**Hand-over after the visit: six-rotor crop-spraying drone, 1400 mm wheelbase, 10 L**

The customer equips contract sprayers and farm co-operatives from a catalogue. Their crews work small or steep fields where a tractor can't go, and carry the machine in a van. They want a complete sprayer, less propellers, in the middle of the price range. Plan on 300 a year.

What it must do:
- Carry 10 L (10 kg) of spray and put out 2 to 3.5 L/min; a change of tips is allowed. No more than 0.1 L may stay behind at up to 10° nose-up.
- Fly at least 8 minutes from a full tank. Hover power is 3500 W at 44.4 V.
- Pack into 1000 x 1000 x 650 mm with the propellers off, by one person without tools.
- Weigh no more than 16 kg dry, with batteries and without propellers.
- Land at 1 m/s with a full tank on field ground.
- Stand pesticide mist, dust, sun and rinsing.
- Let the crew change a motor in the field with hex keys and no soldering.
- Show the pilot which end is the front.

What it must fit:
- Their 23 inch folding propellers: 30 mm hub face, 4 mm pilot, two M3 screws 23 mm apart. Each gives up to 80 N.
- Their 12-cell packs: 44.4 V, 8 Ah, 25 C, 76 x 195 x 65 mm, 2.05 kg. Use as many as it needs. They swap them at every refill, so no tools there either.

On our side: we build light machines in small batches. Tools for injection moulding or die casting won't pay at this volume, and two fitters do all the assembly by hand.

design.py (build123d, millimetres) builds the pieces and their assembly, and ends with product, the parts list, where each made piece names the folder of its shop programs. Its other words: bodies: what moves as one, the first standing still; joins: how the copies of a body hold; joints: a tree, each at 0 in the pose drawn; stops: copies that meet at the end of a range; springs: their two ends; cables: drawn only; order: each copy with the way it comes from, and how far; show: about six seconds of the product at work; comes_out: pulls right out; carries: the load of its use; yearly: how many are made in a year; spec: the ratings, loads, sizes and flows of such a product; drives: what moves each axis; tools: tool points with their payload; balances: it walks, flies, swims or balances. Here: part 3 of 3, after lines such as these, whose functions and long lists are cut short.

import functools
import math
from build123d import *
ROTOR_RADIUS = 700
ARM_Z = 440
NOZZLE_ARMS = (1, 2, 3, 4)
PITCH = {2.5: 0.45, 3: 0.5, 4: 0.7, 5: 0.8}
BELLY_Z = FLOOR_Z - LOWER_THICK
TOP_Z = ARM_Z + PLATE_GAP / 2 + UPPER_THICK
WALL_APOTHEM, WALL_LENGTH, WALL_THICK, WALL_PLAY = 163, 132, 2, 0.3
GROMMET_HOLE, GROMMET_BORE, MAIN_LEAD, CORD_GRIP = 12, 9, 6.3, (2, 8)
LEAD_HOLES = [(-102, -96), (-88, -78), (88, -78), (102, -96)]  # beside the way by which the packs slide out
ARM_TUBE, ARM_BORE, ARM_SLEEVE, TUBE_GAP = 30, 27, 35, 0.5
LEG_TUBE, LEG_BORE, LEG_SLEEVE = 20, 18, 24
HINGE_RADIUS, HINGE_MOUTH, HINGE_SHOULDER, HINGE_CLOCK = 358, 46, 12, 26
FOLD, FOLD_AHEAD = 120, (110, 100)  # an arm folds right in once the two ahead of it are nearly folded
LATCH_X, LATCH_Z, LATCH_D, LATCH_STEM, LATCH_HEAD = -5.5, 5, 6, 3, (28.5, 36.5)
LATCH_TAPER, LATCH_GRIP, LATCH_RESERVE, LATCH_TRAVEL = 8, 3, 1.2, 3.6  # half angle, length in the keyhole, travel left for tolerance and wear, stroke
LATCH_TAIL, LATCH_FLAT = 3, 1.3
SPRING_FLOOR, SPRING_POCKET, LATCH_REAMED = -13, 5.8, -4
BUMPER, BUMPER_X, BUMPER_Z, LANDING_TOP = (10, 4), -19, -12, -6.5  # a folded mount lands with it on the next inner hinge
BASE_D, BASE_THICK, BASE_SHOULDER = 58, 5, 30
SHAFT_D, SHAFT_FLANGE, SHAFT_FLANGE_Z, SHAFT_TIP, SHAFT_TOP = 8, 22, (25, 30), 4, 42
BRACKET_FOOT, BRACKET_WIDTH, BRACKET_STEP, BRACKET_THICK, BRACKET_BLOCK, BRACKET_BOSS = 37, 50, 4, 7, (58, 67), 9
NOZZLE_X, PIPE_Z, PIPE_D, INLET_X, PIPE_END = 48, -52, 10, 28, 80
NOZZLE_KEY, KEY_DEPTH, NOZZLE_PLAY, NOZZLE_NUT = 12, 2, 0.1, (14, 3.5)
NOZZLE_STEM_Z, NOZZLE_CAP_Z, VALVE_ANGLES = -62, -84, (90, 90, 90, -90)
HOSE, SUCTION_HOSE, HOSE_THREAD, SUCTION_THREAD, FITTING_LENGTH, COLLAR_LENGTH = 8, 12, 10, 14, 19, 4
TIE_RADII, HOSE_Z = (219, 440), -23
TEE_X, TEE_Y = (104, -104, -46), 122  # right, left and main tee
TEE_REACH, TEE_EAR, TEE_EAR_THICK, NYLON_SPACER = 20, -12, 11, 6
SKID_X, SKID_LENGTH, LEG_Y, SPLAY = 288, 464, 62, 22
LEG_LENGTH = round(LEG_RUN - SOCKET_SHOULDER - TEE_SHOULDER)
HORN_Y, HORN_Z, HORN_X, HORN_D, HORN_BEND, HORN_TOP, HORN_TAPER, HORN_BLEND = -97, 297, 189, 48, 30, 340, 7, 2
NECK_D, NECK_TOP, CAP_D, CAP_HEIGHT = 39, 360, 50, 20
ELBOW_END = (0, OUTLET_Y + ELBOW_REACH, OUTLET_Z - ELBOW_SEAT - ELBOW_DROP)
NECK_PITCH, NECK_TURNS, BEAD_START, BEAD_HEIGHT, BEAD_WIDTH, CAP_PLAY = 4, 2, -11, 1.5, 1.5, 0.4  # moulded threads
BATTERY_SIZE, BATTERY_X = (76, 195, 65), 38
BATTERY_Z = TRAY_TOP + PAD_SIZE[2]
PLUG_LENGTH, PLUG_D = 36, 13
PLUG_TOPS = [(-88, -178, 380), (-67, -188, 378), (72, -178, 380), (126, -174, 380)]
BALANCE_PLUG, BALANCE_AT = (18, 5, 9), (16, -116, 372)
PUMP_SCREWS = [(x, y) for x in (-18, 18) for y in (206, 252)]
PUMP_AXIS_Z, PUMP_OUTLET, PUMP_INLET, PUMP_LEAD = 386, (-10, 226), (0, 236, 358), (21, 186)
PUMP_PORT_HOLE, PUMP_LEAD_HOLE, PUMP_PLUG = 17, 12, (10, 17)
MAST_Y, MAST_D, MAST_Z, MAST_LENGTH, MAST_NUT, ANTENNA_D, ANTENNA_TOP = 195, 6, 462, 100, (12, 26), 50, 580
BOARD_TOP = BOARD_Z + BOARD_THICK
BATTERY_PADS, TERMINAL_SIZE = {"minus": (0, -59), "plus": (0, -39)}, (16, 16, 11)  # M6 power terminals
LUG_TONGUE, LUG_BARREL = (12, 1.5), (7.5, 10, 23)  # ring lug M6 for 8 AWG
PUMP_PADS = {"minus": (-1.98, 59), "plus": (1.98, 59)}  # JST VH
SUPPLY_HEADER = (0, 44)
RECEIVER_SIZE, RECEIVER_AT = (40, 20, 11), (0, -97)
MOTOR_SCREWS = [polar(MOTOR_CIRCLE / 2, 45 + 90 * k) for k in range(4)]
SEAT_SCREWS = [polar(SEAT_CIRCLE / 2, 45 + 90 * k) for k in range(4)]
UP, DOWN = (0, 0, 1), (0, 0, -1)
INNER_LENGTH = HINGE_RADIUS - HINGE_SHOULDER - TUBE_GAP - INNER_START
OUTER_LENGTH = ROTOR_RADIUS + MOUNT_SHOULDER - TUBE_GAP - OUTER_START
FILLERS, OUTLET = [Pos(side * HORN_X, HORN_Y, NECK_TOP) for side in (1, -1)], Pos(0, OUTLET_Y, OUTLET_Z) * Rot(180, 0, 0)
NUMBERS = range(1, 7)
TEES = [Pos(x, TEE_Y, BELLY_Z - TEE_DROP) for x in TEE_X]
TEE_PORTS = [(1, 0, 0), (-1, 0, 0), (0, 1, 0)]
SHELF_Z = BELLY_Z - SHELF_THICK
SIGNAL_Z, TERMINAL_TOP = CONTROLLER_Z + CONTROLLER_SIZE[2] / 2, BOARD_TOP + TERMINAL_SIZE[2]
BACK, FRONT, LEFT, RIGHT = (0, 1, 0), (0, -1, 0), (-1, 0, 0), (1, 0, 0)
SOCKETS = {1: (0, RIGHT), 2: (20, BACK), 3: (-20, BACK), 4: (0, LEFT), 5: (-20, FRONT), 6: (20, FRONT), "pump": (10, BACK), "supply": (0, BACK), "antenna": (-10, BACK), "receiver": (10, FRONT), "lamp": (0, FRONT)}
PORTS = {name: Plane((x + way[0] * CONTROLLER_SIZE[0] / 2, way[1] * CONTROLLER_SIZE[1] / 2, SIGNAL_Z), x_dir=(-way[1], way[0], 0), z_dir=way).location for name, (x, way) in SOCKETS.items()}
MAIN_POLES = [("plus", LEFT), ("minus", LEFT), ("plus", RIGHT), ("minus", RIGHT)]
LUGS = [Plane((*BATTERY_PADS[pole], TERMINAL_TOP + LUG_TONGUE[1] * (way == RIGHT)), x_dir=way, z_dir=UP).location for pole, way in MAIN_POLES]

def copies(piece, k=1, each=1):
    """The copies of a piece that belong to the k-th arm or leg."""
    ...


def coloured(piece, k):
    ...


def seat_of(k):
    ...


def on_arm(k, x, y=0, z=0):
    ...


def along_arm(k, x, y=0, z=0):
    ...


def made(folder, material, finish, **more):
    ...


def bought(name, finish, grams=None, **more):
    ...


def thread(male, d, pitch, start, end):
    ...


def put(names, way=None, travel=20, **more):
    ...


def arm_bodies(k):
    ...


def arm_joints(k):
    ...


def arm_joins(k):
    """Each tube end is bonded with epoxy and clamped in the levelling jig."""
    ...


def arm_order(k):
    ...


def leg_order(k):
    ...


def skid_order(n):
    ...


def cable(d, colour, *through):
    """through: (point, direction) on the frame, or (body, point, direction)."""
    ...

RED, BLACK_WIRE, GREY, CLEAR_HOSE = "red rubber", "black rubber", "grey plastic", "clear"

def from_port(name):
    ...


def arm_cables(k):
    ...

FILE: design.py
def tee_port(n, port):
    way = Vector(TEE_PORTS[port])
    return TEES[n].position + way * (TEE_REACH + COLLAR_LENGTH), way


def into(port):
    return port[0], -port[1]


def arm_hose(k, *start):
    out = along_arm(k, 1)
    outer = [(TIE_RADII[1], HOSE_Z), (ROTOR_RADIUS + INLET_X - FITTING_LENGTH - COLLAR_LENGTH, PIPE_Z)]
    return cable(HOSE, CLEAR_HOSE, *start, (on_arm(k, TIE_RADII[0], 0, HOSE_Z), out), (on_arm(k, HINGE_RADIUS - 10, -4, -28), out),
                 *[(f"arm {k}", on_arm(k, x, 0, z), out) for x, z in outer])


def battery_lead(colour, x, plug):
    """From a pack's front, in a loop into the foot of its plug."""
    foot = Vector(plug) - Vector(0, 0, PLUG_LENGTH)
    return cable(MAIN_LEAD, colour, ((x, -BATTERY_SIZE[1] / 2, BATTERY_Z + 18), FRONT), (foot + Vector(0, 20, -20), FRONT), (foot, UP))


def main_lead(n, colour, *over):
    """From its lug, down through its cord grip beside the packs, to a plug that hangs free and swings aside when it is pulled."""
    hole, plug = LEAD_HOLES[n], PLUG_TOPS[n]
    run = (Vector(*plug[:2]) - Vector(*hole)).normalized()
    return cable(MAIN_LEAD, colour, ((LUGS[n] * Pos(LUG_BARREL[2], 0, LUG_BARREL[0] / 2)).position, MAIN_POLES[n][1]), *over, ((*hole, BELLY_Z + CORD_GRIP[1]), DOWN),
                 ((*hole, BELLY_Z - 1), DOWN), (Vector(*hole, BELLY_Z - 21) + run * 20, run), (Vector(plug) + Vector(0, 0, 20) - run * 20, run), (plug, DOWN))


def balance_lead(side):
    x, y, z = side * BALANCE_AT[0], *BALANCE_AT[1:]
    return cable(4, BLACK_WIRE, ((x, -BATTERY_SIZE[1] / 2, z + 18), FRONT), ((x, y, z), DOWN))


def to_pump(d, colour, start, x, z):
    return cable(d, colour, *start, ((x, WALL_APOTHEM - 12, ARM_Z + z), BACK), ((x, WALL_APOTHEM + 5, ARM_Z + z), BACK),
                 ((PUMP_LEAD[0] + x, PUMP_LEAD[1] + z, SHELF_Z - 6 + PUMP_PLUG[1]), DOWN))


def carbon(outside, inside, length):
    stock = f"roll-wrapped T700 carbon tube {outside} x {inside}, 3K twill" if inside else f"pultruded carbon rod {outside}"
    return bought(f"{stock}, cut to {length:g}", CARBON, round(CARBON_DENSITY * math.pi / 4 * (outside ** 2 - inside ** 2) * length / 1000), material="carbon fibre")


LAMINATE, ALUMINIUM, PIN_STEEL, CARBON_DENSITY = "phenolic laminate", "aluminium 6061-T6", "stainless steel 420", 1.55
CARBON, ANODISED, RED_ANODISED, BLUE = "#1c1c1e plastic", "#18181a anodised", "#d0202a anodised", "#2a4fd0 plastic"
NOZZLE_UNIT, FITTING_UNIT, TEE_UNIT = "nozzle body with anti-drip valve, 100 mesh tip strainer and exchangeable flat-fan tips 110-015 and 110-025", "push-in fitting M10x1 for 8 mm hose", "push-in tee for 8 mm hose"
PUMP_UNIT, OUTLET_UNIT = "diaphragm pump 5 L/min with brushless motor 48 V 60 W and controller", "tank outlet cap with gasket, 100 mesh strainer and 12 mm push-in port"
SUCTION_UNIT, CAP_UNIT, STRAP_UNIT = "push-in fitting M14x1 for 12 mm hose", "vented screw cap 42 x 4 with gasket and two-way valve, 0.5 kPa in, 2 kPa out", "lashing strap 20 x 1000 with cam buckle, 700 N"
MOTOR_UNIT, MAST_UNIT = "balanced outrunner motor 6215, 170 rpm/V, 24 slots 28 poles, 48 V 45 A", "mast base with collet nut for 6 mm rod"
# Black-finished A2 screws; those without a lock nut go in with medium threadlocker
SCREWS = {"Upper screw": "ISO7380 M3x8", "Lower screw": "ISO7380 M3x10", "Deck screw": "ISO7380 M3x8", "Keeper screw": "ISO7380 M3x12", "Board screw": "ISO7380 M3x20",
          "Arm pinch screw": "ISO4762 M3x10", "Leg pinch screw": "ISO4762 M3x10", "Clock screw": "ISO7380 M2.5x4", "Mount screw": "ISO7380 M3x10", "Bracket screw": "ISO7380 M3x12", "Tee screw": "ISO7380 M3x30", "Tee nut": "ISO10511 M3",
          "Shelf screw": "ISO7380 M3x12", "Pump screw": "ISO7380 M3x10", "Motor screw": "ISO7380 M4x8", "Socket screw": "ISO7380 M4x10", "Tray screw": "ISO7380 M4x10",
          "Mast screw": "ISO7380 M4x10", "Terminal screw": "ISO7380 M6x12", "Seat screw": "ISO4762 M3x12", "Skid bolt": "ISO7380 M3x30", "Stop screw": "ISO7380 M4x12", "Stop nut": "ISO10511 M4",
          "Skid nut": "ISO10511 M3", "Shelf nut": "ISO10511 M3"}
TANK_STRAPS, WALL_COPIES = ["Tank strap-1", "Rear tank strap-1"], [*copies("Side wall", each=4), *copies("End wall", each=2)]

product = {
    "name": "Agricultural spraying hexacopter, 1400 mm, 10 L",
    "yearly": 300,
    "pieces": {
        **{name: made(name.lower().replace(" ", "_"), LAMINATE, CARBON)
           for name in ("Lower plate", "Upper plate", "Side wall", "End wall", "Shelf", "Deck", "Tray", "Motor plate")},
        "Inner tube": carbon(ARM_TUBE, ARM_BORE, INNER_LENGTH),
        "Outer tube": carbon(ARM_TUBE, ARM_BORE, OUTER_LENGTH),
        "Leg": carbon(LEG_TUBE, LEG_BORE, LEG_LENGTH),
        "Skid": carbon(LEG_TUBE, LEG_BORE, SKID_LENGTH),  # drilled through its tees
        "Mast": carbon(MAST_D, 0, MAST_LENGTH),
        **{name: made(name.lower().replace(" ", "_"), ALUMINIUM, ANODISED)
           for name in ("Root clamp", "Inner hinge", "Outer hinge", "Motor mount", "Nozzle bracket", "Leg socket", "Tray clamp", "Skid tee", "Battery stop")},
        **{f"Red {name}": made(name.replace(" ", "_"), ALUMINIUM, RED_ANODISED) for name in ("root clamp", "inner hinge", "outer hinge")},
        **{name: made(name.lower().replace(" ", "_"), PIN_STEEL, "stainless steel") for name in ("Pivot pin", "Latch pin")},
        "Spacer": made("spacer", ALUMINIUM, "aluminium"),
        "Black propeller seat": made("propeller_seat", ALUMINIUM, ANODISED),
        "Silver propeller seat": made("propeller_seat", ALUMINIUM, "aluminium"),
        "Latch spring": made("latch_spring", "stainless steel 304", "stainless steel"),
        "Canopy": made("canopy", "ASA", "#e8140f plastic"),
        "Canopy gasket": made("canopy_gasket", "foam", "black rubber"),
        "Pad": made("pad", "foam", "black rubber"),
        "Battery rail": made("battery_rail", "foam", "black rubber"),
        "Skid sleeve": made("skid_sleeve", "foam", "black rubber"),
        "Tank": made("tank", "HDPE", "#e4e7e6 plastic"),
        "Power board": made("power_board", "FR4", "green plastic"),
        **{name: bought(size, "blackened steel", material="stainless steel 304") for name, size in SCREWS.items()},
        "Canopy screw": bought("ISO7380 M3x8", "stainless steel"),
        "Canopy washer": bought("nylon washer 3.2 x 7 x 1", "black plastic", 0.1, material="PA6"),
        "Press nut": {"bought": "CLINCH M3"},
        "Thrust washer": {"bought": "NYLON M5"},
        "Pivot clip": {"bought": "DIN6799 4"},
        "Bumper": {"bought": f"FOOT {BUMPER[0]}x{BUMPER[1]}"},
        "Motor base": bought(MOTOR_UNIT, ANODISED, 56, material=ALUMINIUM, threads=[thread(False, 4, PITCH[4], (*p, 0), (*p, BASE_THICK)) for p in MOTOR_SCREWS]),
        "Stator": bought(MOTOR_UNIT, "copper", 215),
        "Motor bell": bought(MOTOR_UNIT, ANODISED, 108, material=ALUMINIUM),
        "Motor shaft": bought(MOTOR_UNIT, "stainless steel", 26, material="stainless steel 420", threads=[thread(False, 3, PITCH[3], *[(*p, z) for z in SHAFT_FLANGE_Z[::-1]]) for p in SEAT_SCREWS]),
        "Motor controller": bought("potted brushless motor controller 12S 80 A with MT60 socket and 12 AWG leads", "black plastic", 105),
        "Phase plug": bought("MT60 three-pole cable plug 60 A", "yellow plastic", 5),
        "Nozzle body": bought(NOZZLE_UNIT, "black plastic", 12, material="PP", threads=[thread(False, 10, 1, (INLET_X, 0, PIPE_Z), (INLET_X + 7, 0, PIPE_Z)), thread(True, 10, 1, (PIPE_END, 0, PIPE_Z), (BRACKET_BLOCK[1] - 2, 0, PIPE_Z))]),
        "Drip valve": bought(NOZZLE_UNIT, "black plastic", 14, material="PP"),
        "Nozzle cap": bought(NOZZLE_UNIT, "#1f9a72 plastic", 8, material="PP"),
        "Nozzle nut": bought("nylon bulkhead nut M10x1", "white plastic", 0.5, material="PA6", threads=[thread(False, 10, 1, (0, 0, 0), (0, 0, NOZZLE_NUT[1]))]),
        "End cap": bought("blanking cap M10x1 with gasket", "#8fd6a8 plastic", 2, material="PP", threads=[thread(False, 10, 1, (0, 0, -9), (0, 0, 0))]),
        "Hose fitting": bought(FITTING_UNIT, "brass", 14, threads=[thread(True, 10, 1, (0, 0, 0), (0, 0, -6))]),
        "Fitting collar": bought(FITTING_UNIT, BLUE, 0.5),
        "Suction hose fitting": bought(SUCTION_UNIT, "brass", 22, threads=[thread(True, SUCTION_THREAD, 1, (0, 0, 0), (0, 0, -6))]),
        "Suction collar": bought(SUCTION_UNIT, BLUE, 1),
        "Hose tee": bought(TEE_UNIT, "black plastic", 10),
        "Tee collar": bought(TEE_UNIT, BLUE, 0.5),
        "Cable tie": bought("cable tie 3.6 x 150", "black plastic", 0.6, material="PA6", flexible=True),
        "Skid plug": bought("tube plug for 20 x 1 tube", "black rubber", 3, material="TPE"),
        "Tank cap": bought(CAP_UNIT, "#dfe3ea plastic", 12, material="PP"),

        "Cap gasket": bought(CAP_UNIT, "black rubber", 1.5, material="rubber FKM"),
        "Vent valve": bought(CAP_UNIT, "black rubber", 0.3, material="rubber FKM"),
        "Outlet cap": bought(OUTLET_UNIT, BLUE, 12, material="PP"),
        "Outlet gasket": bought(OUTLET_UNIT, "black rubber", 1, material="rubber FKM"),
        "Outlet collar": bought(OUTLET_UNIT, BLUE, 1),
        "Outlet elbow": bought("plug-in elbow for 12 mm hose", "black plastic", 5, material="PP"),
        **{name: bought(STRAP_UNIT, "black fabric", 24, material="fabric") for name in ("Tank strap", "Rear tank strap")},
        "Strap buckle": bought(STRAP_UNIT, "black plastic", 7, material="acetal (POM)"),
        "Battery strap": bought("hook-and-loop strap 20 x 550", "black fabric", 12, material="fabric"),
        "Battery": bought("lithium polymer smart pack 12S 44.4 V 8 Ah 25 C with protection board and thermistor", "dark grey plastic", 2050),
        "Red plug": bought("AS150 anti-spark plug and socket, red, 150 A", "red plastic", 16),
        "Black plug": bought("AS150 plug and socket, black, 150 A", "black plastic", 16),
        "Balance plug": bought("balance plug of a 12S pack", "white plastic", 1),
        "Wire bush": bought("flanged cable bush 10 x 8 x 8", "black rubber", 0.3, material="silicone"),
        "Hinge bush": bought("slit oval cable bush 20 x 14 x 12 for 10 mm cable", "black rubber", 2, material="silicone"),
        "Cord grip": bought("snap-in strain relief bush for 6.3 mm cable, 12 mm hole, 4 mm panel", "black plastic", 1, material="PA6"),
        "Wall grommet": bought("grommet 12 x 9 for 2 mm panel", "black rubber", 1, material="rubber EPDM"),
        "Pump": bought(PUMP_UNIT, "black plastic", 330, threads=[*[thread(False, 3, PITCH[3], (*p, SHELF_Z), (*p, SHELF_Z - 9)) for p in PUMP_SCREWS],
                                                                thread(False, 10, 1, (*PUMP_OUTLET, SHELF_Z + 6), (*PUMP_OUTLET, SHELF_Z - 1)), thread(False, 8, 1, (*PUMP_LEAD, SHELF_Z - 6), (*PUMP_LEAD, SHELF_Z - 13)),
                                                                thread(False, SUCTION_THREAD, 1, PUMP_INLET, (*PUMP_INLET[:2], PUMP_INLET[2] + 8))]),
        "Pump rotor": bought(PUMP_UNIT, "blackened steel", 58),
        "Pump plug": bought("sealed four-pole cable plug M8x1, 60 V 4 A", "black plastic", 6, threads=[thread(True, 8, 1, (0, 0, 0), (0, 0, -6))]),
        "Mast base": bought(MAST_UNIT, ANODISED, 24, threads=[thread(False, 4, PITCH[4], (0, 0, 0), (0, 0, 10)), thread(True, 10, 1, *[(0, 0, MAST_Z - BELLY_Z + z) for z in MAST_NUT[::-1]])]),
        "Mast nut": bought(MAST_UNIT, "#3f9fd0 anodised", 3, threads=[thread(False, 10, 1, *[(0, 0, z) for z in MAST_NUT])]),
        "Antenna": bought("satellite antenna with compass 5 V 0.5 W", "black plastic", 36),
        "Status lamp": bought("status lamp module 5 V 1 W", "aluminium", 14),
        **{name: bought("nylon spacer 6 x 3.2 x 6", "white plastic", 0.2, material="PA6") for name in ("Board lift", "Tee spacer")},
        "Arm socket": bought("XT60PW board socket 60 A", "yellow plastic", 5),
        "Arm plug": bought("XT60 cable plug 60 A", "yellow plastic", 4),
        "Battery terminal": bought("board power terminal M6, 36 pins, 300 A", "tin", 22, material="brass C360", threads=[thread(False, 6, 1, (0, 0, TERMINAL_SIZE[2]), (0, 0, 1))]),
        "Cable lug": bought("crimped ring lug M6 for 8 AWG", "tin", 4, material="copper"),
        "Signal plug": bought("keyed signal plug JST GH", "white plastic", 0.3),
        "Damping pad": bought("adhesive damping pad 50 x 34 x 3", "grey rubber", 2, material="foam"),
        "Flight controller": bought("flight controller with gyros, accelerometers and barometer 5 V 3 W", "dark grey paint", 65),
        "Receiver": bought("radio receiver 2.4 GHz 5 V 0.5 W", "black plastic", 14),
    },
    "bodies": {"frame": ["Lower plate-1"], **{name: parts for k in NUMBERS for name, parts in arm_bodies(k).items()}, "pump rotor": ["Pump rotor-1"],
               **{f"cap {n}": [f"Tank cap-{n}", f"Cap gasket-{n}", f"Vent valve-{n}"] for n in (1, 2)}, "cap 3": ["Outlet cap-1", "Outlet gasket-1", "Outlet collar-1", "Outlet elbow-1"]},
    "joins": [
        *[join for k in NUMBERS for join in arm_joins(k)],
        *[[f"{name}-{k}", f"Leg-{k}", "clamp"] for k in range(1, 5) for name in ("Leg socket", "Tray clamp", "Skid tee")],
        *[[f"{name}-{k}", f"Skid-{(k + 1) // 2}", "press"] for k in range(1, 5) for name in ("Skid sleeve", "Skid plug")],
        *[[f"Cable tie-{2 * k - 1 + n}", f"{name}-{k}", "tie"] for k in NOZZLE_ARMS for n, name in enumerate(("Inner tube", "Outer tube"))],
        *[[name, "Upper plate-1", "press"] for name in copies("Press nut", each=4)],  # the kind with a knurled shank, which broaches into laminate
        *[[name, "Tray-1", "glue"] for name in copies("Pad", each=4) + copies("Battery rail", each=4)],
        *[[name, held, "tie"] for name in TANK_STRAPS for held in ("Tray-1", "Tank-1")],
        *[[name, held, "tie"] for name in copies("Battery strap", each=2) for held in ("Battery-1", "Battery-2")],  # closed by hook and loop
        *[[name, "Lower plate-1", "snap"] for name in copies("Cord grip", each=4)],
        *[[name, "Lower plate-1", "glue"] for name in WALL_COPIES],  # a bead of silicone round each wall seals it to both plates and to the root clamps' webs
        *[[name, "Power board-1", "solder"] for name in copies("Battery terminal", each=2)],
        *[[name, "Flight controller-1", "press"] for name in copies("Signal plug", each=len(PORTS))],
        ["Wall grommet-1", "End wall-1", "snap"], ["Antenna-1", "Mast-1", "glue"],
        *[["Outlet elbow-1", held, "press"] for held in ("Outlet cap-1", "Outlet collar-1")],  # gripped by the push-in port
        ["Mast-1", "Mast base-1", "press"],  # gripped by the base's collet, which the nut closes
        # Adhesive tape, which peels off for a change
        ["Status lamp-1", "End wall-2", "glue"], ["Receiver-1", "Upper plate-1", "glue"], ["Damping pad-1", "Deck-1", "glue"], ["Flight controller-1", "Damping pad-1", "glue"],
    ],
    "joints": [*[joint for k in NUMBERS for joint in arm_joints(k)],
               {"name": "pump", "type": "hinge", "on": "frame", "moves": "pump rotor", "at": [0, 176, PUMP_AXIS_Z], "axis": BACK},
               *[{"name": f"cap {n}", "type": "screw", "on": "frame", "moves": f"cap {n}", "at": list(at.position), "axis": way, "pitch": NECK_PITCH, "range": [0, 1080], "comes_out": True}
                 for n, (at, way) in enumerate(zip([*FILLERS, OUTLET], (UP, UP, DOWN)), 1)]],
    "stops": [*[{"joint": f"fold {k}", "at": 0, "between": [coloured("Outer hinge", k), coloured("Inner hinge", k)]} for k in NUMBERS],
              *[{"joint": f"fold {k}", "at": FOLD, "between": [f"Bumper-{k}", coloured("Inner hinge", (k - 2) % 6 + 1)]} for k in NUMBERS],
              *[{"joint": f"latch {k}", "at": at, "between": [f"Latch pin-{k}", other]} for k in NUMBERS for at, other in ((0, coloured("Outer hinge", k)), (LATCH_TRAVEL, f"Keeper screw-{k}"))]],
    "springs": [{"copy": f"Latch spring-{k}", "from": ["frame", on_arm(k, HINGE_RADIUS + LATCH_X, SPRING_FLOOR, LATCH_Z)], "to": [f"latch {k}", on_arm(k, HINGE_RADIUS + LATCH_X, LATCH_TAIL, LATCH_Z)]} for k in NUMBERS],
    # 170 rpm/V gives 0.056 N m/A: 1.2 N m at 21 A of phase current in hover, 2.5 N m at 45 A.
    # The frame comes without propellers; with 23 inch ones on the seats, each rotor lifts 43 N in hover and 80 N at most.
    "drives": [*[{"joint": f"rotor {k}", "by": [f"Stator-{k}", f"Motor bell-{k}"], "rated": 1.2, "peak": 2.5, "speed": 36000} for k in NUMBERS],
               {"joint": "pump", "by": ["Pump-1", "Pump rotor-1"], "rated": 0.15, "peak": 0.3, "speed": 21000}],
    "tools": [{"on": "Tank-1", "at": [0, 0, 256], "payload_kg": 10}],
    "balances": True,
    "carries": [{"on": ["Tank-1"], "newtons": 100}],
    # 44.4 V rail: two 12S 8 Ah packs in parallel, charged alike; 80 A in hover, 254 A at peak. Each has its own pair of AS150 plugs (the isolator) and 8 AWG leads,
    #   40 A in hover and 127 A at peak, with ring lugs on the power board's two 300 A terminals. The board is laid out for the peak, and coated.
    #   Each rotor: 60 A fuse, XT60 outlet, 12 AWG pair (13 A in hover, 42 A at peak), 80 A controller in the mount, MT60 plug, three 14 AWG phase leads (21 and 45 A);
    #   its throttle by the grey lead from the flight controller. With the hinge's bush out, a controller's leads draw through the arm with their plugs on.
    #   Pump: outlet behind a 5 A fuse, 1.4 A, controller in the pump; supply and throttle share the sealed plug on the shelf.
    # 5 V rail: 100 V step-down converter behind a 1 A fuse and an 87 V surge clamp, 1 A drawn, with the battery's divided voltage in the same cable to the flight controller,
    #   which feeds and reads antenna, receiver and lamp by one multi-core cable each. No brakes or encoders; the radio disarms the drives.
    # Liquid: sump, 100 mesh strainer, elbow, 12 mm hose, pump, 8 mm hose, main tee, two side tees, four nozzles with tip strainers.
    "cables": [
        *[wire for k in NUMBERS for wire in arm_cables(k)],
        *[battery_lead(colour, x, plug) for colour, x, plug in zip((RED, BLACK_WIRE) * 2, (-62, -40, 40, 62), PLUG_TOPS)], balance_lead(-1), balance_lead(1),
        main_lead(0, RED, ((-66, -51, 446), (-0.85, -0.5, 0)), ((-96, -76, 446), (-0.4, -0.9, 0))), main_lead(1, BLACK_WIRE, ((-69, -70, 446), (-0.92, -0.39, 0))),
        main_lead(2, RED, ((72, -63, 447), (0.73, -0.68, 0))), main_lead(3, BLACK_WIRE, ((58, -78, 446), (0.8, -0.6, 0)), ((82, -92, 446), (0.98, -0.2, 0))),
        *[to_pump(2, colour, [((*PUMP_PADS[pole], BOARD_TOP), UP), ((PUMP_PADS[pole][0], PUMP_PADS[pole][1] + 14, ARM_Z + 6), BACK)], x, -1.8)
          for colour, pole, x in ((BLACK_WIRE, "minus", -1.2), (RED, "plus", 1.2))],
        to_pump(1.6, GREY, [from_port("pump"), ((10, 62, TOP_Z + 2), (0, 0.7, -0.7)), ((6, 105, ARM_Z + 3), BACK)], 2.6, 0.8),
        cable(3, BLACK_WIRE, ((*SUPPLY_HEADER, BOARD_TOP), UP), ((*SUPPLY_HEADER, SIGNAL_Z - 14), UP), into(from_port("supply"))),
        cable(3, BLACK_WIRE, from_port("antenna"), ((-10, 62, TOP_Z + 2), (0, 0.7, -0.7)), ((-5, 105, ARM_Z + 3), BACK), ((-1.2, WALL_APOTHEM - 12, ARM_Z + 1.8), BACK),
              ((-1.2, WALL_APOTHEM + 5, ARM_Z + 1.8), BACK), ((0, MAST_Y - 11, TOP_Z), UP), ((0, MAST_Y - 10, ANTENNA_TOP - 14), UP)),
        cable(2.5, GREY, from_port("receiver"), ((10, RECEIVER_AT[1] + RECEIVER_SIZE[1] / 2, TOP_Z + 6), FRONT)),
        cable(2.5, BLACK_WIRE, from_port("lamp"), ((0, -62, TOP_Z + 2), (0, -0.7, -0.7)), ((0, -105, ARM_Z), FRONT), ((0, -WALL_APOTHEM - WALL_THICK / 2, ARM_Z), FRONT)),
        cable(SUCTION_HOSE, CLEAR_HOSE, (ELBOW_END, BACK), ((0, 70, 182), (0, 0.97, 0.25)),
              ((0, 186, 210), (0, 0.78, 0.62)), ((0, PUMP_INLET[1], 300), UP), ((*PUMP_INLET[:2], PUMP_INLET[2] - FITTING_LENGTH - COLLAR_LENGTH), UP)),
        cable(HOSE, BLACK_WIRE, ((*PUMP_OUTLET, SHELF_Z + 6 + FITTING_LENGTH + COLLAR_LENGTH), UP), ((-27, 209, 469), (-0.7, -0.7, 0)), ((-44, 192, 444), DOWN),
              ((-45, 192, 430), DOWN), ((TEE_X[2], 167, 405), FRONT), into(tee_port(2, 2))),
        cable(HOSE, CLEAR_HOSE, tee_port(2, 0), into(tee_port(0, 1))), cable(HOSE, CLEAR_HOSE, tee_port(2, 1), into(tee_port(1, 0))),
        arm_hose(1, tee_port(0, 0), ((166, 52, 398), (0.2, -0.98, 0))), arm_hose(2, tee_port(0, 2)),
        arm_hose(3, tee_port(1, 2)), arm_hose(4, tee_port(1, 1), ((-166, 52, 398), (-0.2, -0.98, 0))),
    ],
    "order": [
        put("Lower plate-1"), put(copies("Cord grip", each=4), DOWN),
        put("Shelf-1", DOWN), put(copies("Shelf screw", each=4), UP), put(copies("Shelf nut", each=4), DOWN),
        put(copies("Spacer", each=4), UP), put(copies("Lower screw", 10, 4), DOWN),
        {"group": "board", "steps": [put("Power board-1"), put(copies("Arm socket", each=6) + copies("Battery terminal", each=2), UP)]},
        put(copies("Board screw", each=4), DOWN, 25), put(copies("Board lift", each=4), UP), put("@board", UP), put(copies("Spacer", 2, 4), UP),
        put(copies("Cable lug", 1, 2), UP), put(copies("Cable lug", 2, 2), UP), put(copies("Terminal screw", each=2), UP),
        *[step for k in range(1, 5) for step in leg_order(k)], *skid_order(1), *skid_order(2),
        *[step for k in NUMBERS for step in (*arm_order(k), put(f"@whole arm {k}", UP, 130), put(copies("Lower screw", k, 6), DOWN), put(f"Arm plug-{k}", along_arm(k, 1), 12))],
        put(copies("Tee screw", each=3), UP, 30), put(copies("Tee spacer", each=3), DOWN, 25),
        *[put([f"Hose tee-{n}", *copies("Tee collar", n, 3)], DOWN, 25) for n in (1, 2, 3)], put(copies("Tee nut", each=3), DOWN),
        {"group": "rear wall", "steps": [put("End wall-1"), put("Wall grommet-1", BACK)]},
        put("@rear wall", UP, 50), put([*copies("Side wall", each=4), "End wall-2"], UP, 50),
        {"group": "lid", "steps": [put("Upper plate-1"), put(copies("Press nut", each=4), DOWN)]},
        put("@lid", UP, 30), put(copies("Upper screw", each=40), UP),
        put("Deck-1", UP), put(copies("Deck screw", each=4), UP), put("Damping pad-1", UP), put("Flight controller-1", UP), put("Receiver-1", UP), put("Status lamp-1", FRONT),
        *[put(f"Signal plug-{n}", way, 10) for n, (_, way) in enumerate(SOCKETS.values(), 1)],
        put(["Mast base-1", "Mast nut-1"], UP, 60), put("Mast screw-1", DOWN), put("Mast-1", UP, 40), put("Antenna-1", UP),
        put(["Pump-1", "Pump rotor-1"], DOWN, 30), put(copies("Pump screw", each=4), UP), put("Pump plug-1", UP), put(["Hose fitting-5", "Fitting collar-5"], UP), put(["Suction hose fitting-1", "Suction collar-1"], DOWN),
        {"group": "tray", "steps": [put("Tray-1"), put("Battery stop-1", UP), put(copies("Stop screw", each=2), DOWN), put(copies("Stop nut", each=2), UP),
                                    put(copies("Pad", each=4), DOWN), put(copies("Battery rail", each=4), UP)]},
        put("@tray", DOWN, 40), put(copies("Tray screw", each=4), DOWN),
        {"group": "tank", "steps": [put("Tank-1"), put(["Outlet cap-1", "Outlet gasket-1", "Outlet collar-1"], DOWN, 28, lead=NECK_PITCH, at=list(OUTLET.position)), put("Outlet elbow-1", DOWN),
                                    *[put([f"Tank cap-{n}", f"Cap gasket-{n}", f"Vent valve-{n}"], UP, 20, lead=NECK_PITCH, at=list(at.position)) for n, at in enumerate(FILLERS, 1)]]},
        put("@tank", DOWN, 100), put(TANK_STRAPS, in_place="tied"), put(copies("Strap buckle", each=2), RIGHT, 10),
        put(copies("Cable tie", each=8), in_place="tied"),
        put("Canopy gasket-1", UP, 40), put(copies("Canopy washer", each=4), UP), put("Canopy-1", UP, 40), put(copies("Canopy screw", each=4), UP),
        put("Battery-1", FRONT, 280), put("Battery-2", FRONT, 280), put(copies("Battery strap", each=2), in_place="tied"),
        put([*copies("Red plug", each=2), *copies("Black plug", each=2), *copies("Balance plug", each=2)], FRONT, 30),
    ],
    "show": [
        {"move": {f"latch {k}": LATCH_TRAVEL for k in NUMBERS}, "seconds": 0.3},
        {"move": {f"fold {k}": FOLD for k in NUMBERS}, "seconds": 1.2},
        {"move": {f"latch {k}": 0 for k in NUMBERS}, "seconds": 0.2},
        {"move": {f"latch {k}": LATCH_TRAVEL for k in NUMBERS}, "seconds": 0.2},
        {"move": {f"fold {k}": 0 for k in NUMBERS}, "seconds": 1.2},
        {"move": {f"latch {k}": 0 for k in NUMBERS}, "seconds": 0.3},
        {"move": {f"rotor {k}": 720 for k in NUMBERS}, "seconds": 1},
        {"move": {**{f"rotor {k}": 2880 for k in NUMBERS}, "pump": 1440}, "seconds": 2, "steady": True},
    ],
    "spec": {"grams": 15600, "volts": 44.4, "watts": 3500, "loads": [{"on": seat_of(1), "newtons": 80, "way": UP}],
             "flows": [{"of": "water", "bar": 0, "in": [HORN_X, HORN_Y, NECK_TOP - 5], "out": [0, ELBOW_END[1] - 5, ELBOW_END[2]], "bore": 1},
                       {"of": "water", "bar": 3, "in": on_arm(1, ROTOR_RADIUS + INLET_X - FITTING_LENGTH + 2, 0, PIPE_Z), "out": on_arm(1, ROTOR_RADIUS + NOZZLE_X, 0, NOZZLE_CAP_Z - 21), "bore": 1}]},
}
